**Kick-off: three-axis gantry robot for machine builders**

Machine builders keep asking us for a three-axis gantry linear robot that they can bolt to their own machine bed, for dispensing and light handling. We plan for 200 a year. Orders will differ in travel, so a new travel should mostly mean new lengths, not new parts.

What it has to do:

- Carry 20 kg at the tool plate, tool included.
- Travel at least 1,150 mm along the bed, 1,500 mm across it and 450 mm vertically.
- Reach 1,800 mm/s on both horizontal axes and 450 mm/s vertically. Accelerate at 1.5 m/s² horizontally with full payload.
- Repeat within ±0.1 mm on each axis.

What it has to fit:

- Work up to 1,700 mm wide and 300 mm high stands on the bed. It is loaded from one end, and the bridge and tool plate must pass over it.
- The whole robot, moving parts included, stays within 2,700 mm across, 2,250 mm along the bed and 1,450 mm above it. It weighs no more than 200 kg without the control cabinet.
- Customers' tools have M8 screws on a 50 × 60 mm grid, eight around an empty middle, and two 6 mm dowels 60 mm apart.
- The cabinet stands apart, runs on 230 V and allots 1,550 W of rated motor power. All cables should meet it at one connector on the fixed base.

Where it works: indoors, inside the builder's fence, with dust falling from above. The dust must not get on to guides or belts. If the power fails, the vertical axis must hold its load.

---

## What the payload asks of each axis

I allow 140 kg for the loaded bridge and 48 kg for the loaded cross carriage with its vertical unit. The vertical slide is about 4 kg, so 24 kg with payload.

- Along the bed (X): 140 kg plus 7 kg for the rotor's inertia, × 1.5 m/s² = 221 N, plus drag.
- Across (Y): 50 kg × 1.5 m/s² = 75 N, plus drag.
- Vertical (Z): 24 kg × 9.81 = 235 N, all the time.

## A bridge on two tracks

Two base modules stand 2,100 mm apart and carry a bridge. Its beam is a third module, and a fourth hangs on it vertically. All four share one 170 mm wide profile, so a new travel mostly changes the lengths of profiles, covers, rails, belts, screw, cross shaft, trays and roof.

| Choice | Taken | Weighed | Why it loses |
|---|---|---|---|
| Horizontal drive | Toothed belt | 32 mm ball screw | On a 1.8 m span it whirls near 1,900 rpm; at 40 mm lead it needs 2,700 |
| X motors | One, with a cross shaft | One each side | Two of 200 W push 180 N, too little; two of 400 W bring the total to 1,600 W |
| X ratio | 4:1 | Direct | 2π × 2.4 N·m × 0.9 / 0.16 m = 85 N, against 211 |
| Vertical drive | Ball screw | Belt, as on Y | 400 W gives 180 N rated, against 235 N of weight |
| Beam | On edge | Laid flat | Less than a tenth of the stiffness against weight |

On edge, the profile's two thick sides give about 10⁷ mm⁴. The cross carriage at mid-span then sags the beam by 470 × 2,100³ / (48 × 69,000 × 10⁷) = 0.13 mm.

## Four to one, 50 mm above the bed

The main pulleys have 32 teeth of 5 mm, or 160 mm a turn. With 4:1, a 3,000 rpm servo moves 40 mm a turn, which is 2,000 mm/s.

One stage from a 22-tooth pinion would need an 88-tooth wheel of 70 mm radius. The shaft lies only 50 mm above the bed, so I use two stages of 22 to 44 teeth.

| Axis | Servo | Rated thrust | Peak thrust | Needed, before drag |
|---|---|---|---|---|
| X | 750 W, 2.4 N·m | 339 N | 1,018 N | 221 N |
| Y | 400 W, 1.27 N·m | 180 N | 539 N | 75 N |
| Z | 400 W, 1.27 N·m | 718 N | 2,155 N | 235 N |

At X's peak the short belts pull 7.2 / 0.0175 = 411 N and twice that, 823 N. The 15 and 25 mm belts are good for 535 and 905 N. A screw draws the counter axle along 3 mm to tighten the second belt; then the motor slides 5 mm to tighten the first.

## Keeping both feet in step

The cross shaft turns at 2,000 / 160 × 60 = 750 rpm. A 22 × 1.5 mm steel tube, 1,930 mm long, whirls at about 940 rpm. A solid 22 mm bar whirls near 710, below the shaft's top speed. With the cross carriage far right, that side takes about two thirds of the peak thrust: 0.67 × 1,018 × 0.0255 = 17 N·m. Its jaw coupling is rated 21.

Only the left foot is dowelled to its carriage. The right foot has slots of 1.2 mm each way, which take up an error in track spacing before its screws are tightened.

## Guides and uprights

Each carriage runs on two rails and four ball blocks rated 14 kN. At peak thrust the bridge tips with 1,018 N × 0.66 m = 670 N·m. With two thirds of it, or 450 N·m, on one side, that side's blocks, 374 mm apart and two at each end, see about 600 N each. The overhanging vertical unit puts about 100 N·m on the Y rails, 104 mm apart, or some 480 N a block.

Each upright is a 40 × 160 mm slotted post between two ribbed plates. A dowel and a diamond pin in each post set the beam level and carry its weight.

## Holding the vertical load

The screw is 20 × 10 mm, with a matched angular-contact pair above and a floating bearing below. The motor is folded back over the module and drives it 1:1 by belt, which keeps the height down. The load asks 235 × 0.01 / 2π = 0.37 N·m of a 1.3 N·m spring-applied brake.

## Stopping before the ends

From 2,000 mm/s at peak thrust, X stops in 2² / (2 × 1,018 / 147) = 0.29 m, or 315 mm with the drive's delay. Watch switches 340 mm before the stroke's ends check speed and position. The buffers, 5 mm past the stroke, end only slow travel. If the mains fail, shorted windings brake instead; that distance has still to be worked out.

## Pieces and how they are made

| Pieces | Material | Process |
|---|---|---|
| Profiles, covers, carriages, posts | Aluminium 6063-T6 | Extruded, cut, machined where they guide or locate |
| Pulley housings, caps, forks, clamps, Z blocks | Aluminium 6061-T6 | Milled |
| End, motor, foot, upright, adapter and tool plates | Aluminium 6061-T6 | Laser-cut blanks, milled |
| Bearing sleeves, stop posts, guard pillars | Aluminium 6061-T6 | Turned |
| Pulley shafts, axles, spacers | Steel C45 | Turned |
| Tension nuts | Steel C45 | Milled |
| Belt guards | Stainless steel 304 | Laser-cut, bent |
| X tray; Y trough and beam roof; flags | DX51D; aluminium 5052-H32; DC01 | Laser-cut, bent |
| Cross shaft | Stainless steel 430 | Straightened tube, cut |
| Cover glides | Acetal | Turned |

The robots use 6.66 m of module profile each, 1.3 km a year, which suits a die of its own. The die leaves 0.4 mm on lands, seats and shoulders for machining. The extrusions aside, the metal pieces are cut from bar, tube, plate and sheet and need no dies of their own.

Rails, screw, servos, bearings, belts, pulleys, couplings, chains and switches are bought.

## Cables

X cables lie still inside the left profile. The others pass through a chain beside the left track and up the left upright; those of Z go on through a second chain in a trough on the beam. The first chain is 58 mm wide inside and keeps about 11 mm free for a tool line. The tool's own line over the vertical stroke is left to the builder.

## Building and servicing

1. Fit rails, blocks and carriage to each profile, then, on the belt modules, the drive head, idler and main belt.
2. Fit the reductions to the left base and the beam, tighten their belts, and close guards, covers and the beam's roof.
3. Set the left base down, add the cross shaft, and bring the right base up to it.
4. Lower the finished bridge on to the carriages. Tighten the right foot after a run from end to end.
5. Hang the Z unit, then fit chains and cables.

The coupling hubs slide back along the tube, so a new spider goes in with both bases in place. An X main belt is harder: its clamp lies under the foot, so the bridge must be lifted. That keeps the bridge low; builders have yet to be asked whether they can do it.

## Check against the brief

| Target | Verdict |
|---|---|
| 20 kg payload | Met by calculation for drives, guides and brake; stiffness to be tested |
| Travel 1,150 × 1,500 × 450 mm | Met: 1,300 × 1,700 × 500 |
| 1,800 and 450 mm/s | Met: 2,000 and 500. In X's 1.3 m, 1,800 takes 147 × 1.8² / 1.3 = 366 N plus drag: above rated, within peak thrust; the motor's heat over a cycle is to be worked out |
| 1.5 m/s² | Met by calculation, within rated thrust: 221 of 339 N and 75 of 180 N, before drag |
| ±0.1 mm | To be tested |
| Work 1,700 wide, 300 high | Met: 1,930 between tracks, 383 under the tool plate at its lowest; loading is from the idler end, clear of the cross shaft |
| 2,700 × 2,250 × 1,450 mm | Met: 2,448 × 2,039 × 1,280, swept |
| 200 kg | To be weighed: estimates run from 181 to 193 |
| 230 V, 1,550 W | Met: 750 + 400 + 400 |
| Tool pattern; one connector | Met: eight M8 at 50 × 60 mm, two 6 mm holes 60 mm apart; all cables end at the left base's connector |
| New travel by new lengths | Mostly met: a wider bridge also needs a stiffer cross shaft |
| Holds load without power | Met while the Z belt is whole; missed if it breaks |
| Dust kept off guides and belts | Met for falling dust; what drifts in at speed or is stirred up is to be tested |

On the beam, the upper of the two slots through which the carriage reaches faces upward, 18.5 mm wide. Dust falls wherever this robot works, so a fixed roof of 1.5 mm sheet, as long as the beam, covers that slot. It runs 12 mm above the carriage. Its front lip clears the parts that pass under it by 4 mm, and the screw heads behind the vertical unit by 24 mm. From the lip to the slot is 35 mm across and 20.5 mm down, so dust must slant by 60° from plumb to get in. A bridge at 2 m/s can meet dust at such a slant, and how much then drifts in has to be tested. Six screws free the roof to reach the carriage's upper grease nipples. It weighs 1.1 kg, less than 1% of the loaded bridge. On the bases, a 6 mm gap on each side of the cover is open from above, but it lies 8 mm outside the rails. Whether passing carriages stir up what settles there must be tested too; if they do, the gap needs a lip or brush.

Also open:

- The brake acts through the Z belt, so a broken belt drops the load. Before release the screw needs a spring-applied brake of its own, which must also fall in when the belt breaks. Its size and place, the sensing of a broken belt and how far the load drops before it holds have to be worked out. The model does not yet have this brake.
- The cross shaft runs at 80% of its whirling speed and lies open behind the fence. That speed assumes ends that can tilt but not move sideways, so the couplings' sideways give has to be worked in. Builders must say if anyone enters with the drives live; the shaft then needs a guard, which isn't in the model yet.
- The Y wheel belt clears its guard by only 1.8 mm, and the guard clears the beam end plate by 0.5 mm. The guard's bending tolerance must keep both gaps open.

design.py (build123d, millimetres) builds the pieces and their assembly, and ends with product, the parts list, where each made piece names the folder of its shop programs. Its other words: bodies: what moves as one, the first standing still; joins: how the copies of a body hold; joints: a tree, each at 0 in the pose drawn; stops: copies that meet at the end of a range; couples: gears, screws, belts and cables; cables: drawn only; order: each copy with the way it comes from, and how far; show: about six seconds of the product at work; stands: false if it is held, hung or bolted down; mounted: what a wall, door or bench holds; yearly: how many are made in a year; spec: the ratings, loads, sizes and flows of such a product; drives: what moves each axis; tools: tool points with their payload; unit: two parts of one bought reducer or screw. Part 1 of 4:

FILE: design.py
"""Three-axis gantry robot of 170 mm linear modules: two belt modules as X, one as the Y beam, a ball-screw module as Z.

In a module's own frame x runs from the drive end along the profile, y across it and z from its back toward the carriage.
"""
import math
from collections import defaultdict
from typing import NamedTuple

from build123d import *


UP, DOWN, AHEAD, BACK, LEFT, RIGHT = (0, 0, 1), (0, 0, -1), (1, 0, 0), (-1, 0, 0), (0, 1, 0), (0, -1, 0)
LOW = (Align.CENTER, Align.CENTER, Align.MIN)

# Metric screws
PITCH = {3: 0.5, 4: 0.7, 5: 0.8, 6: 1, 8: 1.25}
CORE = {3: 2.5, 4: 3.3, 5: 4.2, 6: 5, 8: 6.8}
CLEAR = {3: 3.4, 4: 4.5, 5: 5.5, 6: 6.6, 8: 9}
SINK = {3: 6.5, 4: 8, 5: 9.5, 6: 11, 8: 14}
HEAD = {3: 5.5, 4: 7, 5: 8.5, 6: 10, 8: 13}
HEX_KEY = {3: 2.5, 4: 3, 5: 4, 6: 5, 8: 6}
POINT = 0.3  # height of a drill's point, by its diameter
LEAD_IN, PIN_LEAD_IN = 0.5, 0.3  # chamfer of seats, spigots and shaft ends, and of reamed holes
STOCK = 0.4  # on those faces of an extrusion that guide or locate, which are machined
SLIP = 0.03  # taken off a shaft or spigot that slides into its bore
TIGHT = 0.012  # added to a journal that is pressed into its bearing, m5
PRESS = 0.02  # taken off a bore that a bearing or a dowel is pressed into, N7
CUP_PRESS = 0.03  # the same for a drawn needle cup in aluminium, R7

# The gantry
SPAN = 2100  # between the middles of the base modules
X_LENGTH, Y_LENGTH, Z_LENGTH = 1870, 2170, 747  # profiles
X_STROKE, Y_STROKE, Z_STROKE = 1300, 1700, 500  # between the limit switches
OVERRUN = 5  # from each end of a stroke to its buffers
X_BRAKING, Y_BRAKING, Z_BRAKING = 340, 240, 40  # from the watch switches to the stroke's ends; loaded, a quick stop from top speed takes 315, 215 and 10
X_CARRIAGE, Y_CARRIAGE, Z_CARRIAGE = 450, 350, 150  # lengths
X_AT, Y_AT, Z_AT = 280, 940, 357  # the carriages' middles along their profiles
BEAM_START, BEAM_HEIGHT = -1049, 708
Z_TOP = 1270  # upper end of the Z profile

# Module profile
WIDTH = 170
SIDE_H, WALL_H = 54, 62  # the upright side, and the top of its chamfer
DECK, LEDGE, FLOOR, CHANNEL = 36, 10, 8, 62  # rail seats, switch ledges and the belt channel
SHOULDER_RIB, SEAT_RELIEF = 3, 1  # each rail lies on a raised seat and against a shoulder
LEAD_GROOVES, LEAD_GROOVE_D, LEAD_GROOVE_MOUTH, LEAD_GROOVE_Z = (-9, -3, 3, 9), 3.4, 2.6, 6.4  # the switches' leads snap into the floor
RECESS_W, RECESS_H = 88, 1.5  # the back bears on two lands
SIDE_SLOT_Z, SIDE_GROOVES = 35, (18, 46)
MOUNT_Y, MOUNT_DEPTH = 70, 17  # rows of mounting holes in the back
CHAMBER = [(37, 6), (53, 6), (53, MOUNT_DEPTH), (80, MOUNT_DEPTH), (80, 25), (37, 25)]
CHAMBER_Y, CHAMBER_Z, CHAMBER_TOP = 45, 21, 25  # where cables lie and enter
END_SCREWS, END_PINS, DOWEL_DEPTH = [(59, 8), (70, 30.5)], [(77, 9)], 10
END_T, CAP_T = 15, 10  # end plates of the belt modules, caps of the Z module
SPARE_FIRST, SPARE_PITCH, SPARE_STEP = 314, 400, 90  # five groups of three M4 holes along the beam's lower land
BEAM_MARK = (1905, -46, 4, 3)  # a small blind hole at the edge of the beam's upper land: place, diameter, depth
BED_PITCH = 200  # M8 screws from under the bed, 16 deep at most, as cables lie above them
BUNDLE_HOLE, LEAD_HOLE = 17, 8  # cable ways through the profile's side
X_CABLE_IN, X_CABLE_OUT, Y_CABLE_OUT, Z_CABLE_IN, Z_CABLE_OUT, Z_CABLE_TOP = 50, 1190, 52, 701, 499, 12

# Cover
COVER_TOP, COVER_T, COVER_R, COVER_SCREW_Y = 92, 3, 60, 28
COVER_UNDER = COVER_TOP - COVER_T
COVER_EDGE, COVER_LIP, COVER_FLAT = (70, 83.5), (68.5, 80.5), 45

# Guides: 20 x 15.5 profile rails with low blocks
RAIL_Y, RAIL_W, RAIL_H, RAIL_PITCH, RAIL_SINK = 52, 20, 15.5, 60, 8.5
X_RAIL, Y_RAIL, Z_RAIL = (5, 1770), (5, 2070), (72, 670)  # start, length
BLOCK_W, BLOCK_L, BLOCK_STEEL, BLOCK_H, BLOCK_GAP, BLOCK_HOLES, BLOCK_INSET = 42, 69, 48, 28, 6, 32, 38
SHOULDER_Y = RAIL_Y + RAIL_W / 2
RAIL_SEAT = (RAIL_Y - RAIL_W / 2, SHOULDER_Y - 2 * SEAT_RELIEF)
GREASE_X, GREASE_Z, GREASE_D, GREASE_ACCESS = 29, 71.5, 3, 10  # each block's top port from its middle, the way to it from the carriage's side, and the ball nut's access holes
NIPPLE_HEX, NIPPLE_H, NIPPLE_L, NIPPLE_WELL = 7, 3, 5.5, (11, 2.5)  # DIN 3405 funnel nipple M6, sunk flush in the carriage's side

# Carriage
CARRIAGE_UNDER, CARRIAGE_DECK, CARRIAGE_TOP = DECK + BLOCK_H, 77, 98
WING_T = 12
WING_Y = (WIDTH - WING_T) / 2
KEEL_W, KEEL_Z, TROUGH_W, TROUGH_Z = 60, 59, 51, 69  # the dropped middle that carries belt clamps or nut
X_WING_SCREWS, Y_WING_SCREWS, Z_WING_SCREWS = (60, 190), (98, 122), (55,)
X_WING_PIN, Y_WING_PIN, Z_WING_PIN = 125, 110, 30
GLIDE_D, GLIDE_PEG, GLIDE_Y = 10, 6, 31  # buttons that keep a long cover off the belt clamp; the cover keeps them in
BUFFER_D, BUFFER_L, BUFFER_Y, BUFFER_Z = 15, 10, 37, 71
STOP_POST_L = 90

# Toothed belts and pulleys, HTD 5M
TOOTH_PITCH, BELT_LAND, BELT_BACK = 5, 0.57, 1.17
GROOVE_D, GROOVE_DEPTH, GROOVE_FLARE, TOOTH_TIP_R = 3.2, 2.2, 6, 0.45
MAIN_TEETH, MAIN_BELT_W, MAIN_FACE, MAIN_FLANGE_T = 32, 30, 32, 1.5
PINION_TEETH, COUNTER_BIG, COUNTER_SMALL, WHEEL_TEETH = 22, 44, 22, 44
FAST_BELT_W, SLOW_BELT_W = 15, 25  # high-capacity belts, good for 535 and 905 N; the X servo's peak torque pulls 411 and 823
Z_BELT_W, FLANGE_T, FACE_PLAY, HUB_L = 15, 1, 1, 9  # the Z belt pulls 21 N under the slide and its load, and 218 at the servo's peak
FAST_Z, SLOW_Z = 8.5, 30  # middles of the two stages above the motor plate
X_FAST_TEETH, X_SLOW_TEETH, Y_FAST_TEETH, Y_SLOW_TEETH, Z_BELT_TEETH = 58, 57, 90, 100, 68
FAST_RATIO, SLOW_RATIO = COUNTER_BIG / PINION_TEETH, WHEEL_TEETH / COUNTER_SMALL
BELT_LEAD = MAIN_TEETH * TOOTH_PITCH / FAST_RATIO / SLOW_RATIO  # 40 mm a motor turn
CLAMP_L, CLAMP_W, CLAMP_T, CLAMP_X, CLAMP_SCREWS, CLAMP_GROOVE = 75, 50, 5.9, 20, (10, 20.5), 3.2
PRESSURE_L, PRESSURE_T, PRESSURE_SLOT = 35, 8, (31, 1.6)

# Drive head
PULLEY_Z = 50
HOUSING_W, HOUSING_H, HOUSING_BORE, HOUSING_EDGE = 62, 80, 60, 1
X_HOUSING, Y_HOUSING = (43, 80), (33, 50)  # before and behind the shaft
TUNNEL, TUNNEL_START = (39, 59, 9.5), 5  # the belt's way: width, height, corner radius
HOUSING_SCREWS = (24.5, 12)
WINDOW = (36, 60, 5.5)  # the belt's way through the end plate
BEARING_CAP, BEARING_CAP_T, BEARING_CAP_R, BEARING_CAP_HOLE, CAP_SCREWS = 62, 8, 5, 26, 25
SLEEVE_PILOT, SLEEVE_PILOT_L = 50, 6
SLEEVE_FLANGE, SLEEVE_RECESS = (63, 2), (63.4, 2.15)  # caught between the housing and the motor plate
BEARINGS = {"6203": (17, 40, 12, 24.4), "6001": (12, 28, 8, 17.1), "HK1516": (12, 21, 16, 15), "6002": (15, 32, 9, 20.4), "7002": (15, 32, 9, 20.4)}  # bore, outside, width, inner ring
SEAT_D, SEAT_HALF, JOURNAL_END, STUB_D = 20, 18.9, 32, 16  # pulley shaft
WHEEL_END, DISC_END, JAW_END = 83, 67, 70  # how far the stubs reach from the shaft's middle
MAIN_KEY, WHEEL_KEY, COUPLING_KEY = (6, 28, 0), (5, 25, 58), (5, 16, 10)  # width, length, place (from the end, for a coupling)
KEY_SEAT = {4: 2.5, 5: 3, 6: 3.5}  # DIN 6885 depth in the shaft
SYNC_D, SYNC_WALL, SYNC_L = 22, 1.5, 1930  # ferritic, for its stiffness, and straightened to 0.3; it would whirl at 940 rpm, and runs at 750 at most
DISC_COUPLING, JAW_COUPLING = (52, 70, 41), (40, 55, 50)  # diameter, length, start from the module's middle

# Idler
IDLER_BACKSET, AXLE_D, AXLE_HEAD, IDLER_COLLAR, IDLER_BORE = 60, 12, (16, 3), 19, 26
FORK_W, FORK_GAP, FORK_NOSE, FORK_THROAT, FORK_BACK, FORK_TOP, FORK_R, JACK_Y = 61, 39.2, 15, 32, 50, 62, 7.5, 12

# Reduction cases: x, y about the pulley shaft
MOTOR_PLATE_T, GUARD_H, GUARD_T, GUARD_R, PILLAR_D = 12, 45, 1.5, 1.5, 8
X_CASE, Y_CASE = (-79.5, 43, -40, 127), (-198, 48, -39.5, 133)  # the Y guard's near wall stands free between the wheel belt and the beam end plate
X_MOTOR_AT, Y_MOTOR_AT = (0, 87), (-15, 92)
X_PILLARS, Y_PILLARS = [(-68, -29), (-68, 116), (32, 40)], [(-187, -26), (-187, 122), (37, 122), (39, -27)]
COUNTER_FOOT, COUNTER_STEP, COUNTER_SHOULDER, COUNTER_L, COUNTER_WASHER = (26, 4), 16, 6, 36, (14.5, 2.5)
COUNTER_BORE, COUNTER_RELIEF = 15.5, (22, 1)  # the bore keeps the sleeve in line for the axle
COUNTER_GROOVE, COUNTER_CLIP_T = (29.4, 1.3), 1.2  # DIN 472 for a bore of 28: the circlip keeps the pulley on its ball bearing
TENSION, MOTOR_SLIDE = 3, 5  # the counter axle's travel tightens the wheel belt, then the motor's travel the motor belt
SQUARE_NUTS, NUT_TRACK_DEPTH, NUT_TRACK_R, NUT_TRACK_PLAY = {5: (8, 4), 6: (10, 5)}, 7, 3, 0.2  # DIN 557, across and high; they slide with the motor, sunk under the belts
TENSION_NUT, TENSION_NUT_T, POCKET_DEPTH, POCKET_R, POCKET_PLAY = (-17, 7, -6, 6), 7.5, 8, 3.5, 0.5  # the counter axle's nut slides in the plate's back
PULL_SCREW_L, PULL_SCREW_GRIP, PULL_SCREW_Z = 25, 7, 4  # it draws that nut out and holds it against the belts


class Servo(NamedTuple):
    flange: float
    length: float
    spigot: float
    circle: float
    screw: int
    shaft: float
    shaft_l: float
    key: int
    torque: float
    rotor: float


# X and Y have high-inertia servos: with the payload, their loads are 20 and 27 times the rotor's inertia, of 30 allowed.
SERVO_750 = Servo(80, 150, 70, 90, 6, 19, 35, 6, 2.4, 44)
SERVO_400 = Servo(60, 145, 50, 70, 5, 14, 30, 5, 1.27, 32)
SERVO_BRAKED = SERVO_400._replace(length=150, rotor=30)
SPIGOT_PLAY = 0.2  # of a motor's spigot in its slot
SERVO_EAR, SERVO_CAP, SERVO_PLUG, SERVO_RPM, OVERLOAD, EFFICIENCY = 8, 26, 12, 3000, 3, 0.9

# Uprights
FOOT_T, FOOT_NOTCH = 15, (12, 7)
FOOT_FLOAT = 1.2  # only the left foot is dowelled; the right one finds its place across the carriage in slots
POST_W, POST_D, POST_H, POST_X, POST_PITCH, POST_SKIN = 160, 40, 680, -15, 40, 4.5
POST_SLOT = [(4.1, -1), (4.1, POST_SKIN), (10, POST_SKIN), (10, 7.5), (5, 12.2)]  # slot 8: half width, depth
POST_VOID = [(7.5, POST_D / 2 - POST_SKIN), (7.5, 11.5), (13, 6)]
PLATE_T, PLATE_R, PLATE_WAIST, PLATE_WAIST_H = 12, 8, 144, 55
FRONT_H, FRONT_ROWS, ACCESS_SLOT = 658, (37, 237, 437, 637), (46, 14)
REAR_H, REAR_ROWS, REAR_CLAMPS = 405, (37, 237, 380), (90, 300)
GUSSET_BASE, FRONT_GUSSET_TOP, REAR_GUSSET_TOP, GUSSET_NOTCH = 150, 60, 30, 42
FRONT_GUSSET_SCREWS, REAR_GUSSET_SCREWS, GUSSET_FOOT_SCREWS = (90, 290, 470, 620), (90, 330), (40, 120)
FOOT_TOP = CARRIAGE_TOP + FOOT_T
BEAM_ROWS = [BEAM_HEIGHT - FOOT_TOP + s * MOUNT_Y for s in (-1, 1)]
BEAM_PIN_Y = 58  # a dowel and a diamond pin in each post set the beam level and carry its weight
BEAM_PLATE_T, BEAM_PLATE_SCREWS = PULLEY_Z - HOUSING_H / 2, [(-24, 10), (38, 10)]

# Z unit
ADAPTER_T, ADAPTER_H, ADAPTER_EARS = 15, 280, 270
RISER_T, RISER_H = 15, 50  # two bars on the Y carriage's wings carry the adapter clear of the chain
RISER_Y, ADAPTER_BACK = (WIDTH - RISER_T) / 2, CARRIAGE_TOP + RISER_H
ADAPTER_PROUD, ADAPTER_SUNK, ADAPTER_PINS = -95, (-40, 60), (-109, 91)  # rows, downward from the beam's middle
Z_VENT = (12, 6)  # place and diameter of the hole under the top cap
SCREW_D, SCREW_LEAD, SCREW_Z, SCREW_THREAD = 20, 10, 36, 616  # ball screw
SCREW_END, SCREW_DRIVE_D, LOCKNUT = 2, 12, (25, 10)
NUT_D, NUT_L, NUT_FLANGE, NUT_FLANGE_T, NUT_FLATS, NUT_CIRCLE, NUT_X = 36, 57, 58, 10, 44, 47, -61  # DIN 69051 nut
BRACKET_L, BRACKET_SCREWS = 45, (26, 38)
NUT_FLOAT = 0.4  # the nut finds the screw's axis in its bracket before its flange is tightened
NUT_NIPPLE_X = NUT_X - NUT_FLANGE_T / 2
Z_PLATE_X, Z_PLATE_T, Z_PLATE_W, Z_PLATE_H, Z_BLOCK_T, Z_TONGUE = 32, 10, 149, 186, 25, 50
Z_BLOCK_X, Z_BELT_X = Z_PLATE_X + Z_PLATE_T, 20
Z_BEARING_X, THREAD_RELIEF = Z_BLOCK_X + 3, (13.5, 2)  # the relief reaches under the first bearing, so that the locknut seats on the inner rings
RETAINER, RETAINER_T, RETAINER_R, RETAINER_SCREWS, RETAINER_GAP = 42, 8, 5, 16, 0.3  # its spigot clamps the outer rings before its flange meets the block
Z_PLATE_SCREWS, Z_GUARD_SCREWS, Z_PLATE_CABLE = [(20, 72), (38, 48)], (80, 168), 63
SCREW_SHOULDER = Z_BEARING_X + 2 * BEARINGS["7002"][2]
FLOAT_X, FLOAT_T, FLOAT_TOP, FLOAT_SCREW_Y = SCREW_SHOULDER + SCREW_THREAD - 5, 20, 57, 24
FLOAT_SEAT, FLOAT_SEAT_R = LEDGE - STOCK, 7.5  # milled with the rail seats; the block is tightened with the nut run down to it
TOOL_L, TOOL_T, TOOL_X, TOOL_GRID = 300, 12, 160, (50, 60)  # a tool may reach 115 above the middle of its holes, where the Z motor begins at the top stop

# Switches, boards and cable ways
SWITCH, SWITCH_Y, SWITCH_SCREW = (16, 8, 4.7), 27, -8  # a low type, over which the ball nut's flange passes unsensed
FLAG_L, FLAG_T, FLAG_GAP, FLAG_SCREWS = 16, 1.5, 0.9, (4.5, 13)  # the gap is about half the switches' range
FLAG_X = -7  # on the carriage; at the Z buffers it is still 11 from the floating block
LIMIT_LEAD = FLAG_L / 2 + 2  # a limit trips 2 past the stroke's end, and stays covered into the buffers
BOARD, BOARD_SCREW_Y, BOARD_X, Z_BOARD_X = (28, 60, 1.6), 25.5, 20, 731
BOARD_PLUGS = (-18, -6, 3, 12, 21)  # the axis cable, then far limit, far watch, near watch and near limit
BOARD_PIN_X, PIN_RELIEF_Y, PIN_RELIEF = 7.5, 21.5, (8, 2.2)  # the ledges are drilled away under the sockets' outer pins
SHEET_T, SHEET_R = 2, 2
X_TRAY, X_TRAY_W, X_TRAY_SCREWS, X_TRAY_SCREW_Z, X_TRAY_FLOOR = (170, 960), 76, (30, 330, 630, 930), 13, 4.5
CLINCH_HOLE = 4.2
BASE_EARTH, UPRIGHT_EARTH, ADAPTER_EARTH = (1160, 10), (60, 160), (-110, -20)
Y_TRAY_W, Y_TRAY_FLOOR, Y_TRAY_BACK, Y_TRAY_LIP = 48, 60, 98, 25  # a trough before the beam's cover, in which the chain stands upright
Y_TRAY_SCREWS, Y_TRAY_HOLE = (12, 14), 4  # it spans the beam in one length, screwed on at its ends and its middle, where the chain's bend never comes
Y_TRAY_R = 3  # the trough's bends run along the sheet's grain
Y_ROOF_T, Y_ROOF_GAP, Y_ROOF_LIP_GAP, Y_ROOF_Z = 1.5, 12, 4, (4, 27, 115)  # over the beam's upper slot: thickness, room above the carriage and under the lip, and where it starts, steps up and ends
Y_ROOF_SCREWS, Y_ROOF_SCREW_Z = range(85, Y_LENGTH, 400), 13  # they free it to reach the carriage's upper grease nipples
Y_TRAY_CLAMPS = range(34, 1000, 270)  # they hold the cables on their way to the chain's fixed end
X_CHAIN_W, Y_CHAIN_W, CHAIN_H, CHAIN_END_L, CHAIN_EDGE_R = 66, 44, 20, 30, 1
CHAIN_CHEEK, CHAIN_FLOOR, CHAIN_BAR, CHAIN_FOOT, CABLE_CLAMP = 4, 3.5, 1.5, 1.8, (15, 13)  # the clamp: length, height
X_CHAIN_Y, X_CHAIN_FIXED, X_CHAIN_MOVING = WIDTH / 2 + X_TRAY_W / 2 + 1, 930, 97
Y_CHAIN_Z, Y_CHAIN_FIXED, Y_CHAIN_MOVING = COVER_TOP + SHEET_T + Y_TRAY_W / 2, 1120, 80
ARM_SCREWS, ARM_T = (9, 62), 6
CONNECTOR, CONNECTOR_X, CONNECTOR_SCREWS, CONNECTOR_MOUTH = (95, 43, 57), 1050, (53, 16), (81, 31, 35)  # the mouth: length, height, middle


class Holes(NamedTuple):
    """Like holes: their mouths, the way into the metal, size and depth."""
    spots: list
    way: tuple
    d: float
    depth: float
    kind: str = "plain"  # or "tapped", "reamed"
    through: bool = True
    sink: tuple = None  # counterbore: diameter, depth

    @property
    def core(self):
        return {"plain": self.d, "tapped": CORE.get(self.d), "reamed": round(self.d - 0.2, 1)}[self.kind]

    @property
    def drilled(self):
        """Depth of the drill's full diameter in a blind hole."""
        return self.depth + {"plain": 0, "tapped": 2 * PITCH.get(self.d, 0), "reamed": 0.5}[self.kind]


def tapped(spots, way, size, depth, through=False):
    return Holes(spots, way, size, depth, "tapped", through)


def reamed(spots, way, d, depth, through=False):
    return Holes(spots, way, d, depth, "reamed", through)


def pinned(spots, way, d):
    return reamed(spots, way, round(d - PRESS, 2), DOWEL_DEPTH)


def bolted(spots, way, size, depth, sunk=0):
    return Holes(spots, way, CLEAR[size], depth, sink=(SINK[size], sunk) if sunk else None)


def frame(origin, x, z):
    return Plane(origin=origin, x_dir=x, z_dir=z).location


def facing(spot, z):
    return Plane(origin=spot, z_dir=z).location


def both(points):
    """The points and their mirror images about the second axis."""
    return [(s * a, b) for a, b in points for s in (1, -1)]


def four(a, b):
    return both([(a, b), (a, -b)])


def level(points, z):
    return [(a, b, z) for a, b in points]


def mirrored(half):
    """A whole outline from its right half."""
    return half + [(-p[0], *p[1:]) for p in reversed(half) if p[0]]


def outline(points):
    """A face through (x, y) or (x, y, corner radius)."""
    with BuildSketch() as shape:
        with BuildLine():
            Polyline(*[p[:2] for p in points], close=True)
        make_face()
        for x, y, radius in [p for p in points if len(p) == 3]:
            fillet(shape.vertices().sort_by_distance((x, y, 0))[0], radius)
    face = shape.sketch.face()
    return face if face.normal_at().Z > 0 else -face


def rectangle(x0, x1, y0, y1, radius):
    return outline([(x0, y0, radius), (x1, y0, radius), (x1, y1, radius), (x0, y1, radius)])


def turned(points):
    """A solid of revolution about z through (diameter, z)."""
    with BuildPart() as body:
        revolve(Plane.XZ * outline([(d / 2, z) for d, z in points]), Axis.Z)
    return body.part


def folded(points, thickness, radius):
    """The section of a bent strip, from the corners of its middle line."""
    with BuildSketch() as strip:
        with BuildLine():
            FilletPolyline(*points, radius=radius + thickness / 2)
        trace(line_width=thickness)
    return strip.sketch


def drill(table):
    """Cuts a table of holes into the part that is being built."""
    for holes in table.values():
        mouth = [(holes.sink[0], 0), (holes.sink[0], -holes.sink[1]), (holes.d, -holes.sink[1])] if holes.sink else [(holes.d, 0)]
        if holes.kind == "reamed":
            mouth = [(holes.d + 2 * PIN_LEAD_IN, 0), (holes.d, -PIN_LEAD_IN)]
        if holes.through and holes.kind == "reamed":
            end = [(holes.d, PIN_LEAD_IN - holes.depth), (holes.d + 2 * PIN_LEAD_IN, -holes.depth), (0, -holes.depth)]
        elif holes.through:
            end = [(holes.d, -holes.depth), (0, -holes.depth)]
        else:
            step = [] if holes.kind == "plain" else [(holes.d, -holes.depth), (holes.core, -holes.depth)]
            end = step + [(holes.core, -holes.drilled), (0, -holes.drilled - POINT * holes.core)]
        tool = turned([(0, 0), *mouth, *end])
        with Locations(*[facing(spot, -Vector(holes.way)) for spot in holes.spots]):
            add(tool, mode=Mode.SUBTRACT)


def seat(d, depth):
    """The room of a bore that opens at z = 0, with its lead-in."""
    return turned([(0, 0), (d + 2 * LEAD_IN, 0), (d, -LEAD_IN), (d, -depth), (0, -depth)])


def housing_bore(bearing):
    return BEARINGS[bearing][1] - (CUP_PRESS if bearing.startswith("HK") else PRESS)


def pitch_radius(teeth):
    return teeth * TOOTH_PITCH / (2 * math.pi)


def tip_diameter(teeth):
    return round(2 * (pitch_radius(teeth) - BELT_LAND), 2)


def groove_radius(teeth):
    return tip_diameter(teeth) / 2 - GROOVE_DEPTH + GROOVE_D / 2


def centres(first, second, belt):
    """Centre distance of two pulleys, from their teeth and the belt's."""
    step, c = pitch_radius(first) - pitch_radius(second), belt * TOOTH_PITCH / 2
    for _ in range(20):
        lean = math.asin(step / c)
        c = ((belt - (first + second) / 2) * TOOTH_PITCH - 2 * lean * step) / (2 * math.cos(lean))
    return c


def counter_place(motor, slow, fast):
    """Where both short belts are taut."""
    a, b, c = centres(WHEEL_TEETH, COUNTER_SMALL, slow), centres(COUNTER_BIG, PINION_TEETH, fast), math.hypot(*motor)
    angle = math.atan2(motor[1], motor[0]) + math.acos((a * a + c * c - b * b) / (2 * a * c))
    return a * math.cos(angle), a * math.sin(angle)


class Belt(NamedTuple):
    """A toothed belt round two pulleys; turn is the angle of one groove of the first."""
    first: int
    second: int
    start: tuple
    end: tuple
    width: float
    turn: float = 0

    @property
    def length(self):
        return math.dist(self.start, self.end)

    @property
    def heading(self):
        return math.degrees(math.atan2(self.end[1] - self.start[1], self.end[0] - self.start[0]))

    @property
    def lean(self):
        return math.asin((pitch_radius(self.first) - pitch_radius(self.second)) / self.length)

    @property
    def phase(self):
        return (math.pi / 2 - self.lean - math.radians(self.turn - self.heading)) * pitch_radius(self.first) % TOOTH_PITCH

    @property
    def second_turn(self):
        past = (self.phase - self.length * math.cos(self.lean)) % TOOTH_PITCH
        return self.heading + math.degrees(math.pi / 2 - self.lean - past / pitch_radius(self.second))

    def place(self, z):
        return Pos(*self.start, z) * Rot(0, 0, self.heading)


def stages(motor, slow_teeth, fast_teeth):
    counter = counter_place(motor, slow_teeth, fast_teeth)
    slow = Belt(WHEEL_TEETH, COUNTER_SMALL, (0, 0), counter, SLOW_BELT_W)
    return slow, Belt(COUNTER_BIG, PINION_TEETH, counter, motor, FAST_BELT_W, slow.second_turn)


X_SLOW, X_FAST = stages(X_MOTOR_AT, X_SLOW_TEETH, X_FAST_TEETH)
Y_SLOW, Y_FAST = stages(Y_MOTOR_AT, Y_SLOW_TEETH, Y_FAST_TEETH)
X_BELT = Belt(MAIN_TEETH, MAIN_TEETH, (-END_T - X_HOUSING[1], PULLEY_Z), (X_LENGTH - IDLER_BACKSET, PULLEY_Z), MAIN_BELT_W)
Y_BELT = Belt(MAIN_TEETH, MAIN_TEETH, (-END_T - Y_HOUSING[1], PULLEY_Z), (Y_LENGTH - IDLER_BACKSET, PULLEY_Z), MAIN_BELT_W)
Z_MOTOR_Z = SCREW_Z + centres(PINION_TEETH, PINION_TEETH, Z_BELT_TEETH)
Z_BELT = Belt(PINION_TEETH, PINION_TEETH, (0, SCREW_Z), (0, Z_MOTOR_Z), Z_BELT_W)
X_FIRST, Y_FIRST, Z_FIRST = [start + BUFFER_L + OVERRUN + length / 2 for start, length in ((0, X_CARRIAGE), (0, Y_CARRIAGE), (Z_BLOCK_X + Z_BLOCK_T, Z_CARRIAGE))]  # where the strokes begin


# ---------------------------------------------------------------- profiles, covers and carriages

def profile_section(stock=0):
    """stock lies on the lands, rail seats and shoulders of the raw extrusion."""
    half, slot, low = WIDTH / 2, SIDE_SLOT_Z, DECK - SEAT_RELIEF
    low_groove, high_groove = [[(half, z - 1), (half - 1, z), (half, z + 1)] for z in SIDE_GROOVES]
    back = [(0, RECESS_H + 0.7), (0.7, RECESS_H), (RECESS_W / 2 - 0.5, RECESS_H), (RECESS_W / 2, 0.6), (RECESS_W / 2, -stock),
            (MOUNT_Y - 0.6 - stock, -stock), (MOUNT_Y, 0.6), (MOUNT_Y + 0.6 + stock, -stock), (half - 1 - stock, -stock), (half, 1)]
    tee = [(half, slot - 2.6), (half - 2, slot - 2.6), (half - 2, slot - 4.5), (half - 5.5, slot - 4.5), (half - 5.5, slot + 4.5), (half - 2, slot + 4.5), (half - 2, slot + 2.6), (half, slot + 2.6)]
    wall = [(half, SIDE_H, 3), (half - 6, WALL_H, 1), (half - 9, WALL_H, 1), (half - 9, WALL_H - 3), (half - 4, SIDE_H - 1), (half - 4, slot + 9), (half - 9, slot + 7), (half - 9, DECK)]
    shoulder = [(SHOULDER_Y + SHOULDER_RIB, DECK), (SHOULDER_Y + SHOULDER_RIB, DECK + SHOULDER_RIB), (SHOULDER_Y - stock, DECK + SHOULDER_RIB), (SHOULDER_Y - stock, DECK + SEAT_RELIEF),
                (SHOULDER_Y + SEAT_RELIEF / 2, DECK + SEAT_RELIEF), (SHOULDER_Y + SEAT_RELIEF / 2, low)]
    deck = [(RAIL_SEAT[1], low), (RAIL_SEAT[1], DECK + stock), (RAIL_SEAT[0], DECK + stock), (RAIL_SEAT[0], low), (CHANNEL / 2, low, 1), (CHANNEL / 2, LEDGE), (20.5, LEDGE), (19, FLOOR)]
    with BuildSketch() as section:
        add(outline(mirrored(back + low_groove + tee + high_groove + wall + shoulder + deck)))
        for side in (1, -1):
            add(outline([(side * y, z, 1.5) for y, z in CHAMBER]), mode=Mode.SUBTRACT)
        with Locations(*[(y, LEAD_GROOVE_Z) for y in LEAD_GROOVES]):
            Circle(LEAD_GROOVE_D / 2, mode=Mode.SUBTRACT)
            Rectangle(LEAD_GROOVE_MOUTH, LEAD_GROOVE_D, align=(Align.CENTER, Align.MIN), mode=Mode.SUBTRACT)
    return section.sketch.face()


def rail_stations(length):
    count = int((length - RAIL_W) // RAIL_PITCH) + 1
    return [(length - (count - 1) * RAIL_PITCH) / 2 + k * RAIL_PITCH for k in range(count)]


def switch_stations(first, stroke, braking):
    near, far, watch = first + FLAG_X, first + stroke + FLAG_X, braking - FLAG_L / 2
    return [far + LIMIT_LEAD, far - watch, near + watch, near - LIMIT_LEAD]


X_SWITCHES, Y_SWITCHES, Z_SWITCHES = switch_stations(X_FIRST, X_STROKE, X_BRAKING), switch_stations(Y_FIRST, Y_STROKE, Y_BRAKING), switch_stations(Z_FIRST, Z_STROKE, Z_BRAKING)


def profile_holes(length, rail):
    return {"rails": tapped([(rail[0] + x, s * RAIL_Y, DECK) for x in rail_stations(rail[1]) for s in (1, -1)], DOWN, 5, DECK - CHAMBER_TOP, True),
            "near end": tapped([(0, y, z) for y, z in both(END_SCREWS)], AHEAD, 5, 14), "far end": tapped([(length, y, z) for y, z in both(END_SCREWS)], BACK, 5, 14),
            "near pins": pinned([(0, y, z) for y, z in both(END_PINS)], AHEAD, 4), "far pins": pinned([(length, y, z) for y, z in both(END_PINS)], BACK, 4)}


def switch_holes(stations, board, way=1):
    spots = [(x + SWITCH_SCREW, SWITCH_Y, LEDGE) for x in stations] + [(board, s * BOARD_SCREW_Y, LEDGE) for s in (1, -1)]
    return {"switches and board": tapped(spots, DOWN, 3, 5.8), "pin reliefs": Holes([(board + way * BOARD_PIN_X, s * PIN_RELIEF_Y, LEDGE) for s in (1, -1)], DOWN, *PIN_RELIEF, through=False)}


def back_holes(stations, size):
    return tapped([(x, s * MOUNT_Y, 0) for x in stations for s in (1, -1)], UP, size, MOUNT_DEPTH, True)


def bundle_holes(stations, side):
    return Holes([(x, side * WIDTH / 2, CHAMBER_Z) for x in stations], (0, -side, 0), BUNDLE_HOLE, WIDTH / 2 - CHAMBER_Y, through=False)


def lead_hole(x, side):
    return Holes([(x, side * WIDTH / 2, CHAMBER_Z)], (0, -side, 0), LEAD_HOLE, (WIDTH - CHANNEL) / 2)


POST_STATIONS = [side * SPAN / 2 + s * POST_PITCH - BEAM_START for side in (-1, 1) for s in (-1, 1)]  # along the beam
Z_MIDDLE = Z_TOP - BEAM_HEIGHT  # the beam's middle along the Z profile
RIGHT_PROFILE_HOLES = profile_holes(X_LENGTH, X_RAIL) | {"bed": back_holes(range(135, X_LENGTH, BED_PITCH), 8)}
LEFT_PROFILE_HOLES = RIGHT_PROFILE_HOLES | switch_holes(X_SWITCHES, BOARD_X) | {
    "cable ways": bundle_holes((X_CABLE_IN, X_CABLE_OUT), 1), "lead way": lead_hole(X_CABLE_IN, 1),
    "tray": tapped([(X_TRAY[0] + x, WIDTH / 2, X_TRAY_SCREW_Z) for x in X_TRAY_SCREWS], RIGHT, 4, 8),
    "earth": tapped([(BASE_EARTH[0], WIDTH / 2, BASE_EARTH[1])], RIGHT, 5, 11)}
BEAM_PROFILE_HOLES = profile_holes(Y_LENGTH, Y_RAIL) | switch_holes(Y_SWITCHES, BOARD_X) | {
    "posts": back_holes(POST_STATIONS[1:], 6), "lead way": lead_hole(Y_CABLE_OUT, 1),
    **{f"{side} post pins": pinned([(x, s * BEAM_PIN_Y, 0) for s in (1, -1)], UP, 6) for side, x in zip(("left", "right"), POST_STATIONS[1::2])},
    "spare": tapped([(SPARE_FIRST + k * SPARE_PITCH + s * SPARE_STEP, MOUNT_Y, 0) for k in range(5) for s in (-1, 0, 1)], UP, 4, 10),
    "mark": Holes([(*BEAM_MARK[:2], 0)], UP, *BEAM_MARK[2:], through=False),
    "roof": tapped([(x, -WIDTH / 2, Y_ROOF_SCREW_Z) for x in Y_ROOF_SCREWS], LEFT, 4, 8)}
Z_PROFILE_HOLES = profile_holes(Z_LENGTH, Z_RAIL) | switch_holes(Z_SWITCHES, Z_BOARD_X, -1) | {
    "adapter": back_holes([Z_MIDDLE + row for row in (ADAPTER_PROUD, *ADAPTER_SUNK)], 8),
    "adapter pins": pinned([(Z_MIDDLE + row, s * MOUNT_Y, 0) for row in ADAPTER_PINS for s in (1, -1)], UP, 6),
    "bearing block": tapped([(Z_BLOCK_X + Z_BLOCK_T / 2, s * RAIL_Y, DECK) for s in (1, -1)], DOWN, 6, DECK - CHAMBER_TOP, True),
    "floating block": tapped([(FLOAT_X + FLOAT_T / 2, s * FLOAT_SCREW_Y, FLOAT_SEAT) for s in (1, -1)], DOWN, 5, FLOAT_SEAT - RECESS_H, True),
    "cable ways": bundle_holes([Z_CABLE_OUT], 1), "lead way": lead_hole(Z_CABLE_IN, 1),
    "motor cables": Holes([(Z_CABLE_TOP, CHAMBER_Y, DECK)], DOWN, BUNDLE_HOLE, DECK - CHAMBER_TOP + 2, through=False),
    "vent": Holes([(Z_VENT[0], 0, RECESS_H)], UP, Z_VENT[1], FLOOR - RECESS_H)}


def extrusion(section, length, holes, start=0):
    with BuildPart() as bar:
        extrude(Plane.YZ.offset(start) * section, amount=length, dir=AHEAD)
        drill(holes)
    return bar.part


def make_left_base_profile():
    return extrusion(profile_section(), X_LENGTH, LEFT_PROFILE_HOLES)


def make_right_base_profile():
    return extrusion(profile_section(), X_LENGTH, RIGHT_PROFILE_HOLES)


def make_beam_profile():
    return extrusion(profile_section(), Y_LENGTH, BEAM_PROFILE_HOLES)


def float_seat_outline():
    return rectangle(FLOAT_X - FLOAT_SEAT_R, FLOAT_X + FLOAT_T + FLOAT_SEAT_R, -CHANNEL / 2, CHANNEL / 2, FLOAT_SEAT_R)


def make_z_profile():
    with BuildPart() as profile:
        add(extrusion(profile_section(), Z_LENGTH, Z_PROFILE_HOLES))
        extrude(Plane.XY.offset(FLOAT_SEAT) * float_seat_outline(), amount=STOCK, dir=UP, mode=Mode.SUBTRACT)
    return profile.part


COVER_KNEE = (COVER_FLAT - 0.5, COVER_UNDER, COVER_R - COVER_T)
X_COVER, Y_COVER, Z_COVER = (-END_T, X_LENGTH + 2 * END_T), (-END_T, Y_LENGTH + 2 * END_T), (Z_BLOCK_X, Z_LENGTH + CAP_T - Z_BLOCK_X)  # start, length


def cover_section():
    return outline(mirrored([COVER_KNEE, COVER_LIP, (*COVER_EDGE, 1), (COVER_FLAT, COVER_TOP, COVER_R)]))


def cover_holes(*stations):
    return {"ends": bolted([(x, s * COVER_SCREW_Y, COVER_TOP) for x in stations for s in (1, -1)], DOWN, 4, COVER_T)}


def chain_end_spots(width, x=0, y=0):
    return [(x, y + s * (width / 2 - 10)) for s in (1, -1)]


X_COVER_HOLES = cover_holes(-END_T / 2, X_LENGTH + END_T / 2)
Y_TRAY_SPOTS = [(x, s * Y_TRAY_SCREWS[1]) for x in (Y_TRAY_SCREWS[0], Y_LENGTH / 2, Y_LENGTH - Y_TRAY_SCREWS[0]) for s in (1, -1)]
Y_COVER_HOLES = cover_holes(-END_T / 2, Y_LENGTH + END_T / 2) | {"tray": tapped(level(Y_TRAY_SPOTS, COVER_TOP), DOWN, 3, COVER_T, True)}
Z_COVER_HOLES = cover_holes(Z_BLOCK_X + Z_BLOCK_T / 2, Z_LENGTH + CAP_T / 2) | {
    "grease": Holes([(Z_FIRST + Z_STROKE / 2 + NUT_NIPPLE_X, 0, COVER_TOP)], DOWN, GREASE_ACCESS, COVER_T)}  # over the ball nut's nipple at half stroke


def make_base_cover():
    return extrusion(cover_section(), X_COVER[1], X_COVER_HOLES, X_COVER[0])


def make_beam_cover():
    return extrusion(cover_section(), Y_COVER[1], Y_COVER_HOLES, Y_COVER[0])


def make_z_cover():
    return extrusion(cover_section(), Z_COVER[1], Z_COVER_HOLES, Z_COVER[0])


def carriage_section(stock=0):
    """stock lies on the keel, the block seats and the wings' tops of the raw extrusion."""
    half = WIDTH / 2
    return outline(mirrored([(KEEL_W / 2, KEEL_Z - stock), (KEEL_W / 2, CARRIAGE_UNDER - stock), (half, CARRIAGE_UNDER - stock), (half, CARRIAGE_TOP + stock), (half - WING_T, CARRIAGE_TOP + stock),
                             (half - WING_T, CARRIAGE_DECK), (TROUGH_W / 2, CARRIAGE_DECK, 1), (TROUGH_W / 2, TROUGH_Z)]))


def block_places(length):
    return four(length / 2 - BLOCK_INSET, RAIL_Y)


def wing_spots(stations):
    return [p for x in stations for p in four(x, WING_Y)]


def grease_holes(length):
    """From a nipple in the carriage's side to the top port of each block."""
    x = length / 2 - BLOCK_INSET + GREASE_X
    holes = {"grease ports": Holes(level(four(x, RAIL_Y), CARRIAGE_UNDER), UP, GREASE_D, GREASE_Z - CARRIAGE_UNDER, through=False)}
    for name, side in (("left", 1), ("right", -1)):
        mouths, way = level(both([(x, side * WIDTH / 2)]), GREASE_Z), (0, -side, 0)
        holes |= {f"{name} grease ways": Holes(mouths, way, CORE[6], WIDTH / 2 - RAIL_Y + GREASE_D / 2, through=False), f"{name} nipples": tapped(mouths, way, 6, NIPPLE_H + NIPPLE_L + 2),
                  f"{name} wells": Holes(mouths, way, *NIPPLE_WELL, through=False)}
    return holes


def carriage_holes(length, screws, pin):
    spots = [(x + a, y + b) for x, y in block_places(length) for a, b in four(BLOCK_HOLES / 2, BLOCK_HOLES / 2)]
    return {"blocks": Holes(level(spots, CARRIAGE_DECK), DOWN, CLEAR[5], CARRIAGE_DECK - CARRIAGE_UNDER, sink=(9, 6.5)),
            "wings": tapped(level(wing_spots(screws), CARRIAGE_TOP), DOWN, 6, 14), "pins": pinned(level(both([(pin, WING_Y)]), CARRIAGE_TOP), DOWN, 5)} | grease_holes(length)


FLAG_SPOTS = [(FLAG_X + x, y) for x, y in both([FLAG_SCREWS])]
CLAMP_SPOTS = [(s * CLAMP_X + a, b) for s in (1, -1) for a, b in four(*CLAMP_SCREWS)]
FLAG_TAPS = {"flag": tapped(level(FLAG_SPOTS, KEEL_Z), UP, 3, 6)}
BELT_TAPS = FLAG_TAPS | {"clamps": tapped(level(CLAMP_SPOTS, TROUGH_Z), DOWN, 5, TROUGH_Z - KEEL_Z, True)}
NUT_BRACKET_SPOTS = [(NUT_X + x, s * CLAMP_SCREWS[1]) for x in BRACKET_SCREWS for s in (1, -1)]
GLIDE_HOLES = {"glides": reamed([(0, s * GLIDE_Y, CARRIAGE_DECK) for s in (1, -1)], DOWN, GLIDE_PEG, 7)}
X_CARRIAGE_HOLES = carriage_holes(X_CARRIAGE, X_WING_SCREWS, X_WING_PIN) | BELT_TAPS | GLIDE_HOLES
Y_CARRIAGE_HOLES = carriage_holes(Y_CARRIAGE, Y_WING_SCREWS, Y_WING_PIN) | BELT_TAPS | GLIDE_HOLES
Z_CARRIAGE_HOLES = carriage_holes(Z_CARRIAGE, Z_WING_SCREWS, Z_WING_PIN) | FLAG_TAPS | {
    "nut": bolted(level(NUT_BRACKET_SPOTS, TROUGH_Z), DOWN, 5, TROUGH_Z - KEEL_Z), "nut's nipple": Holes([(NUT_NIPPLE_X, 0, TROUGH_Z)], DOWN, GREASE_ACCESS, TROUGH_Z - KEEL_Z)}


def make_x_carriage():
    return extrusion(carriage_section(), X_CARRIAGE, X_CARRIAGE_HOLES, -X_CARRIAGE / 2)


def make_y_carriage():
    return extrusion(carriage_section(), Y_CARRIAGE, Y_CARRIAGE_HOLES, -Y_CARRIAGE / 2)


def make_z_carriage():
    return extrusion(carriage_section(), Z_CARRIAGE, Z_CARRIAGE_HOLES, -Z_CARRIAGE / 2)


GLIDE_H = COVER_UNDER - 0.5 - CARRIAGE_DECK
GLIDE = [(0, GLIDE_H), (GLIDE_D - 2, GLIDE_H), (GLIDE_D, GLIDE_H - 1), (GLIDE_D, 0), (GLIDE_PEG + 0.08, 0), (GLIDE_PEG + 0.08, -6), (GLIDE_PEG - 1, -6.5), (0, -6.5)]


def make_cover_glide():
    return turned(GLIDE)


# ---------------------------------------------------------------- ends of the modules

def plate(shape, thickness, holes):
    with BuildPart() as flat:
        extrude(shape, amount=thickness, dir=UP)
        drill(holes)
    return flat.part


def end_outline():
    return outline(mirrored([(WIDTH / 2, 0, 1), (WIDTH / 2, SIDE_H + 1, 3), COVER_LIP, COVER_KNEE]))


END_NOTCH, END_NOTCHES = (11, 6), both([(WIDTH / 2, SIDE_SLOT_Z)])  # they let nuts into the side slots


def end_plate(thickness, holes):
    with BuildPart() as end:
        extrude(end_outline(), amount=thickness, dir=UP)
        with BuildSketch():
            with Locations(*END_NOTCHES):
                SlotOverall(*END_NOTCH)
        extrude(amount=thickness, mode=Mode.SUBTRACT)
        drill(holes)
    return end.part


def end_holes(thickness):
    return {"profile": bolted(level(both(END_SCREWS), thickness), DOWN, 5, thickness, 5.5), "pins": reamed(level(both(END_PINS), thickness), DOWN, 4, thickness, True)}


def cover_taps(thickness):
    return {"cover": tapped([(s * COVER_SCREW_Y, COVER_UNDER, thickness / 2) for s in (1, -1)], RIGHT, 4, 8)}


BUFFER_SPOTS = both([(BUFFER_Y, BUFFER_Z)])
HOUSING_SPOTS = four(*HOUSING_SCREWS)
DRIVE_END_HOLES = end_holes(END_T) | cover_taps(END_T) | {
    "housing": bolted([(y, PULLEY_Z + z, 0) for y, z in HOUSING_SPOTS], UP, 5, END_T, 5.5), "buffers": tapped(level(BUFFER_SPOTS, END_T), DOWN, 5, END_T, True)}
IDLER_END_HOLES = end_holes(END_T) | cover_taps(END_T) | {
    "jacks": bolted(level(both([(JACK_Y, PULLEY_Z)]), END_T), DOWN, 6, END_T, 6.5), "lock": tapped([(0, PULLEY_Z, END_T)], DOWN, 6, END_T, True),
    "posts": bolted(level(BUFFER_SPOTS, END_T), DOWN, 5, END_T, 5.5)}


def window_outline():
    return rectangle(-WINDOW[0] / 2, WINDOW[0] / 2, PULLEY_Z - WINDOW[1] / 2, PULLEY_Z + WINDOW[1] / 2, WINDOW[2])


def make_drive_end_plate():
    with BuildPart() as end:
        add(end_plate(END_T, DRIVE_END_HOLES))
        extrude(window_outline(), amount=END_T, dir=UP, mode=Mode.SUBTRACT)
    return end.part


def make_idler_end_plate():
    return end_plate(END_T, IDLER_END_HOLES)


STOP_POST_HOLES = {"buffer": tapped([(0, 0, STOP_POST_L)], DOWN, 5, 13), "plate": tapped([(0, 0, 0)], UP, 5, 13)}


def standoff(d, length, holes):
    with BuildPart() as post:
        Cylinder(d / 2, length, align=LOW)
        chamfer(post.edges().filter_by(GeomType.CIRCLE), LEAD_IN)
        drill(holes)
    return post.part


def make_stop_post():
    return standoff(BUFFER_D, STOP_POST_L, STOP_POST_HOLES)


CAP_SPOTS = four(CAP_SCREWS, CAP_SCREWS)


def housing_holes(behind):
    return {"left cap": tapped([(x, HOUSING_W / 2, z) for x, z in CAP_SPOTS], RIGHT, 5, 14), "right cap": tapped([(x, -HOUSING_W / 2, z) for x, z in CAP_SPOTS], LEFT, 5, 14),
            "end plate": tapped([(behind, y, z) for y, z in HOUSING_SPOTS], BACK, 5, 13)}


X_HOUSING_HOLES = housing_holes(X_HOUSING[1])
Y_HOUSING_HOLES = housing_holes(Y_HOUSING[1]) | {"beam end plate": tapped([(x, s * y, -HOUSING_H / 2) for x, y in BEAM_PLATE_SCREWS for s in (1, -1)], UP, 5, 12)}


def tunnel_outline():
    return rectangle(-TUNNEL[0] / 2, TUNNEL[0] / 2, -TUNNEL[1] / 2, TUNNEL[1] / 2, TUNNEL[2])


def housing(before, behind, holes):
    with BuildPart() as block:
        with Locations(((behind - before) / 2, 0, 0)):
            Box(before + behind, HOUSING_W, HOUSING_H)
        sides = block.faces().sort_by(Axis.Y)
        chamfer(sides[0].edges() + sides[-1].edges(), HOUSING_EDGE)
        with Locations(facing((0, HOUSING_W / 2, 0), LEFT), facing((0, -HOUSING_W / 2, 0), RIGHT)):
            add(seat(HOUSING_BORE, HOUSING_W / 2), mode=Mode.SUBTRACT)
        extrude(Plane.YZ.offset(TUNNEL_START) * tunnel_outline(), amount=behind, dir=AHEAD, mode=Mode.SUBTRACT)
        drill(holes)
    return block.part


def make_x_pulley_housing():
    return housing(*X_HOUSING, X_HOUSING_HOLES)


def make_y_pulley_housing():
    return housing(*Y_HOUSING, Y_HOUSING_HOLES)


MAIN_BORE, MAIN_SEAT, SPIGOT_L = BEARINGS["6203"][:3]  # the seats are H7: only the turning inner rings are pressed
SPIGOT_D = HOUSING_BORE - SLIP
SPIGOT = [(SPIGOT_D, 0), (SPIGOT_D, LEAD_IN - SPIGOT_L), (SPIGOT_D - 2 * LEAD_IN, -SPIGOT_L), (MAIN_SEAT + 2 * LEAD_IN, -SPIGOT_L), (MAIN_SEAT, LEAD_IN - SPIGOT_L), (MAIN_SEAT, 0)]

BEARING_CAP_HOLES = {"screws": bolted(level(CAP_SPOTS, BEARING_CAP_T), DOWN, 5, BEARING_CAP_T)}


def cap_outline():
    return rectangle(-BEARING_CAP / 2, BEARING_CAP / 2, -BEARING_CAP / 2, BEARING_CAP / 2, BEARING_CAP_R)


def make_bearing_cap():
    with BuildPart() as cap:
        extrude(cap_outline(), amount=BEARING_CAP_T, dir=UP)
        Hole(BEARING_CAP_HOLE / 2)
        add(turned(SPIGOT))
        drill(BEARING_CAP_HOLES)
    return cap.part


PILOT_D = SLEEVE_PILOT - SLIP
SLEEVE = SPIGOT + [(BEARING_CAP_HOLE, 0), (BEARING_CAP_HOLE, SLEEVE_PILOT_L), (PILOT_D - 2 * LEAD_IN, SLEEVE_PILOT_L), (PILOT_D, SLEEVE_PILOT_L - LEAD_IN),
                   (PILOT_D, SLEEVE_FLANGE[1]), SLEEVE_FLANGE, (SLEEVE_FLANGE[0], 0)]


def make_bearing_sleeve():
    return turned(SLEEVE)


def shaft_steps(reach):
    """One half of a pulley shaft, from its end to the pulley's seat."""
    stub = [(STUB_D - SLIP - 2 * LEAD_IN, reach), (STUB_D - SLIP, reach - LEAD_IN), (STUB_D - SLIP, JOURNAL_END)] if reach > JOURNAL_END else [(MAIN_BORE - 2 * LEAD_IN, JOURNAL_END)]
    return stub + [(MAIN_BORE + TIGHT, JOURNAL_END - LEAD_IN), (MAIN_BORE + TIGHT, SEAT_HALF), (SEAT_D - SLIP - 0.6, SEAT_HALF), (SEAT_D - SLIP, SEAT_HALF - 0.3)]


class Shaft(NamedTuple):
    upper: float
    lower: float
    keys: list  # diameter there, key's width, length and middle


MAIN_KEYWAY, WHEEL_KEYWAY = (SEAT_D, *MAIN_KEY), (STUB_D, *WHEEL_KEY)
X_DRIVE_SHAFT = Shaft(WHEEL_END, DISC_END, [MAIN_KEYWAY, WHEEL_KEYWAY, (STUB_D, *COUPLING_KEY[:2], COUPLING_KEY[2] - DISC_END)])
X_SLAVE_SHAFT = Shaft(JAW_END, JOURNAL_END, [MAIN_KEYWAY, (STUB_D, *COUPLING_KEY[:2], JAW_END - COUPLING_KEY[2])])
Y_DRIVE_SHAFT = Shaft(WHEEL_END, JOURNAL_END, [MAIN_KEYWAY, WHEEL_KEYWAY])


def key_place(d, width, middle):
    """The floor of a DIN 6885 keyway on the +x side of a shaft along z."""
    return frame((d / 2 - KEY_SEAT[width], 0, middle), UP, AHEAD)


def parallel_key(width, length):
    with BuildPart() as key:
        with BuildSketch():
            SlotOverall(length, width)
        extrude(amount=width)
    return key.part


def pulley_shaft(shaft):
    with BuildPart() as bar:
        add(turned([(0, shaft.upper), *shaft_steps(shaft.upper), *[(d, -z) for d, z in reversed(shaft_steps(shaft.lower))], (0, -shaft.lower)]))
        for d, width, length, middle in shaft.keys:
            with Locations(key_place(d, width, middle)):
                add(parallel_key(width, length), mode=Mode.SUBTRACT)
    return bar.part


def make_x_drive_shaft():
    return pulley_shaft(X_DRIVE_SHAFT)


def make_x_slave_shaft():
    return pulley_shaft(X_SLAVE_SHAFT)


def make_y_drive_shaft():
    return pulley_shaft(Y_DRIVE_SHAFT)


def make_synchronising_shaft():
    with BuildPart() as tube:
        Cylinder(SYNC_D / 2, SYNC_L)
        chamfer(tube.edges().filter_by(GeomType.CIRCLE), LEAD_IN)
        Hole(SYNC_D / 2 - SYNC_WALL)
    return tube.part


FORK_LOW, FORK_HIGH = LEDGE - PULLEY_Z, FORK_TOP - PULLEY_Z
FORK_HOLES = {"lock": tapped([(0, (FORK_W + FORK_GAP) / 4, FORK_HIGH)], DOWN, 4, 8), "axle": reamed([(0, FORK_W / 2, 0)], RIGHT, AXLE_D, FORK_W, True),
              "jacks": tapped([(FORK_BACK, s * JACK_Y, 0) for s in (1, -1)], BACK, 6, FORK_BACK - FORK_THROAT, True)}


def fork_outline():
    half = [(FORK_BACK, FORK_W / 2, 2), (-FORK_NOSE, FORK_W / 2, 2), (-FORK_NOSE, FORK_GAP / 2, 1), (FORK_THROAT, FORK_GAP / 2, FORK_R)]
    return outline(half + [(x, -y, r) for x, y, r in reversed(half)])


def make_idler_fork():
    with BuildPart() as fork:
        extrude(Plane.XY.offset(FORK_LOW) * fork_outline(), amount=FORK_HIGH - FORK_LOW, dir=UP)
        drill(FORK_HOLES)
    return fork.part


CIRCLIPS = {12: (11.5, 1.1), 15: (14.3, 1.1)}  # DIN 471 grooves: diameter, width
AXLE_GROOVE_Z = -FORK_W / 2 - 0.2
AXLE_END = AXLE_GROOVE_Z - 3.5
AXLE = [(0, FORK_W / 2 + AXLE_HEAD[1]), (AXLE_HEAD[0], FORK_W / 2 + AXLE_HEAD[1]), (AXLE_HEAD[0], FORK_W / 2), (AXLE_D - 0.02, FORK_W / 2),
        (AXLE_D - 0.02, AXLE_END + LEAD_IN), (AXLE_D - 1, AXLE_END), (0, AXLE_END)]


def groove(d, z):
    """The room of a circlip's groove, from z downward."""
    root, width = CIRCLIPS[d]
    return turned([(root, z), (d + 1, z), (d + 1, z - width), (root, z - width)])


def make_idler_axle():
    with BuildPart() as axle:
        add(turned(AXLE))
        add(groove(AXLE_D, AXLE_GROOVE_Z), mode=Mode.SUBTRACT)
    return axle.part


def ring(outside, bore, height):
    with BuildPart() as body:
        Cylinder(outside / 2, height, align=LOW)
        Hole(bore / 2)
    return body.part


IDLER_HALF = MAIN_FACE / 2 + MAIN_FLANGE_T
IDLER_FACE = IDLER_HALF - 0.5  # the bearings' outer faces
IDLER_SEAT = IDLER_FACE - BEARINGS["6002"][2]
SLEEVE_END, SLEEVE_JOURNAL, SLEEVE_BORE = FORK_GAP / 2 - 0.1, BEARINGS["6002"][0] - 0.01, AXLE_D + 0.05
SLEEVE_OUTSIDE = [(SLEEVE_JOURNAL - 2 * PIN_LEAD_IN, SLEEVE_END), (SLEEVE_JOURNAL, SLEEVE_END - PIN_LEAD_IN), (SLEEVE_JOURNAL, IDLER_SEAT), (IDLER_COLLAR, IDLER_SEAT)]
SLEEVE_INSIDE = [(SLEEVE_BORE + 2 * PIN_LEAD_IN, SLEEVE_END), (SLEEVE_BORE, SLEEVE_END - PIN_LEAD_IN)]
IDLER_SPACER = (IDLER_COLLAR, SLEEVE_JOURNAL - CUP_PRESS, SLEEVE_END - IDLER_FACE)


def make_idler_sleeve():
    """Its collar and two spacers, pressed on its ends, locate the bearings, so that the wheel goes between the fork's cheeks as one unit."""
    half = SLEEVE_INSIDE[::-1] + SLEEVE_OUTSIDE
    return turned(half + [(d, -z) for d, z in reversed(half)])


def make_idler_spacer():
    return ring(*IDLER_SPACER)


CLAMP_GROOVES = [k * TOOTH_PITCH for k in range(-7, 8)]
BELT_CLAMP_HOLES = {"screws": bolted(level(CLAMP_SPOTS, CLAMP_T), DOWN, 5, CLAMP_T)}
PRESSURE_PLATE_HOLES = {"screws": bolted(level(four(*CLAMP_SCREWS), PRESSURE_T), DOWN, 5, PRESSURE_T)}


def clamp_outline(length):
    return rectangle(-length / 2, length / 2, -CLAMP_W / 2, CLAMP_W / 2, 1)


def make_belt_clamp():
    with BuildPart() as clamp:
        extrude(clamp_outline(CLAMP_L), amount=CLAMP_T, dir=UP)
        with BuildSketch(Plane.XY.offset(CLAMP_T)):
            with Locations(*[(x, 0) for x in CLAMP_GROOVES]):
                SlotCenterToCenter(MAIN_BELT_W + 0.4, CLAMP_GROOVE, rotation=90)
        extrude(amount=-GROOVE_DEPTH, mode=Mode.SUBTRACT)
        drill(BELT_CLAMP_HOLES)
    return clamp.part


def make_pressure_plate():
    with BuildPart() as pad:
        extrude(clamp_outline(PRESSURE_L), amount=PRESSURE_T, dir=UP)
        Box(PRESSURE_L, *PRESSURE_SLOT, align=LOW, mode=Mode.SUBTRACT)  # bears on the belt's back and keeps seven teeth in the clamp
        drill(PRESSURE_PLATE_HOLES)
    return pad.part


# ---------------------------------------------------------------- reduction cases

def servo_spots(servo, at=(0, 0)):
    step = servo.circle / 2 * math.sqrt(0.5)
    return [(at[0] + a, at[1] + b) for a, b in four(step, step)]


PULL_SEAT, POCKET_END = TENSION_NUT[0] + PULL_SCREW_GRIP - PULL_SCREW_L, TENSION_NUT[0] - TENSION / 2 - POCKET_PLAY  # from the counter axle


def motor_plate_holes(fast, pillars):
    return {"housing": bolted(level(CAP_SPOTS, MOTOR_PLATE_T), DOWN, 5, MOTOR_PLATE_T, 5.5), "guard": bolted(level(pillars, 0), UP, 4, MOTOR_PLATE_T, 4.5),
            "pull screw": bolted([(fast.start[0] + PULL_SEAT, fast.start[1], PULL_SCREW_Z)], AHEAD, 4, POCKET_END - PULL_SEAT)}
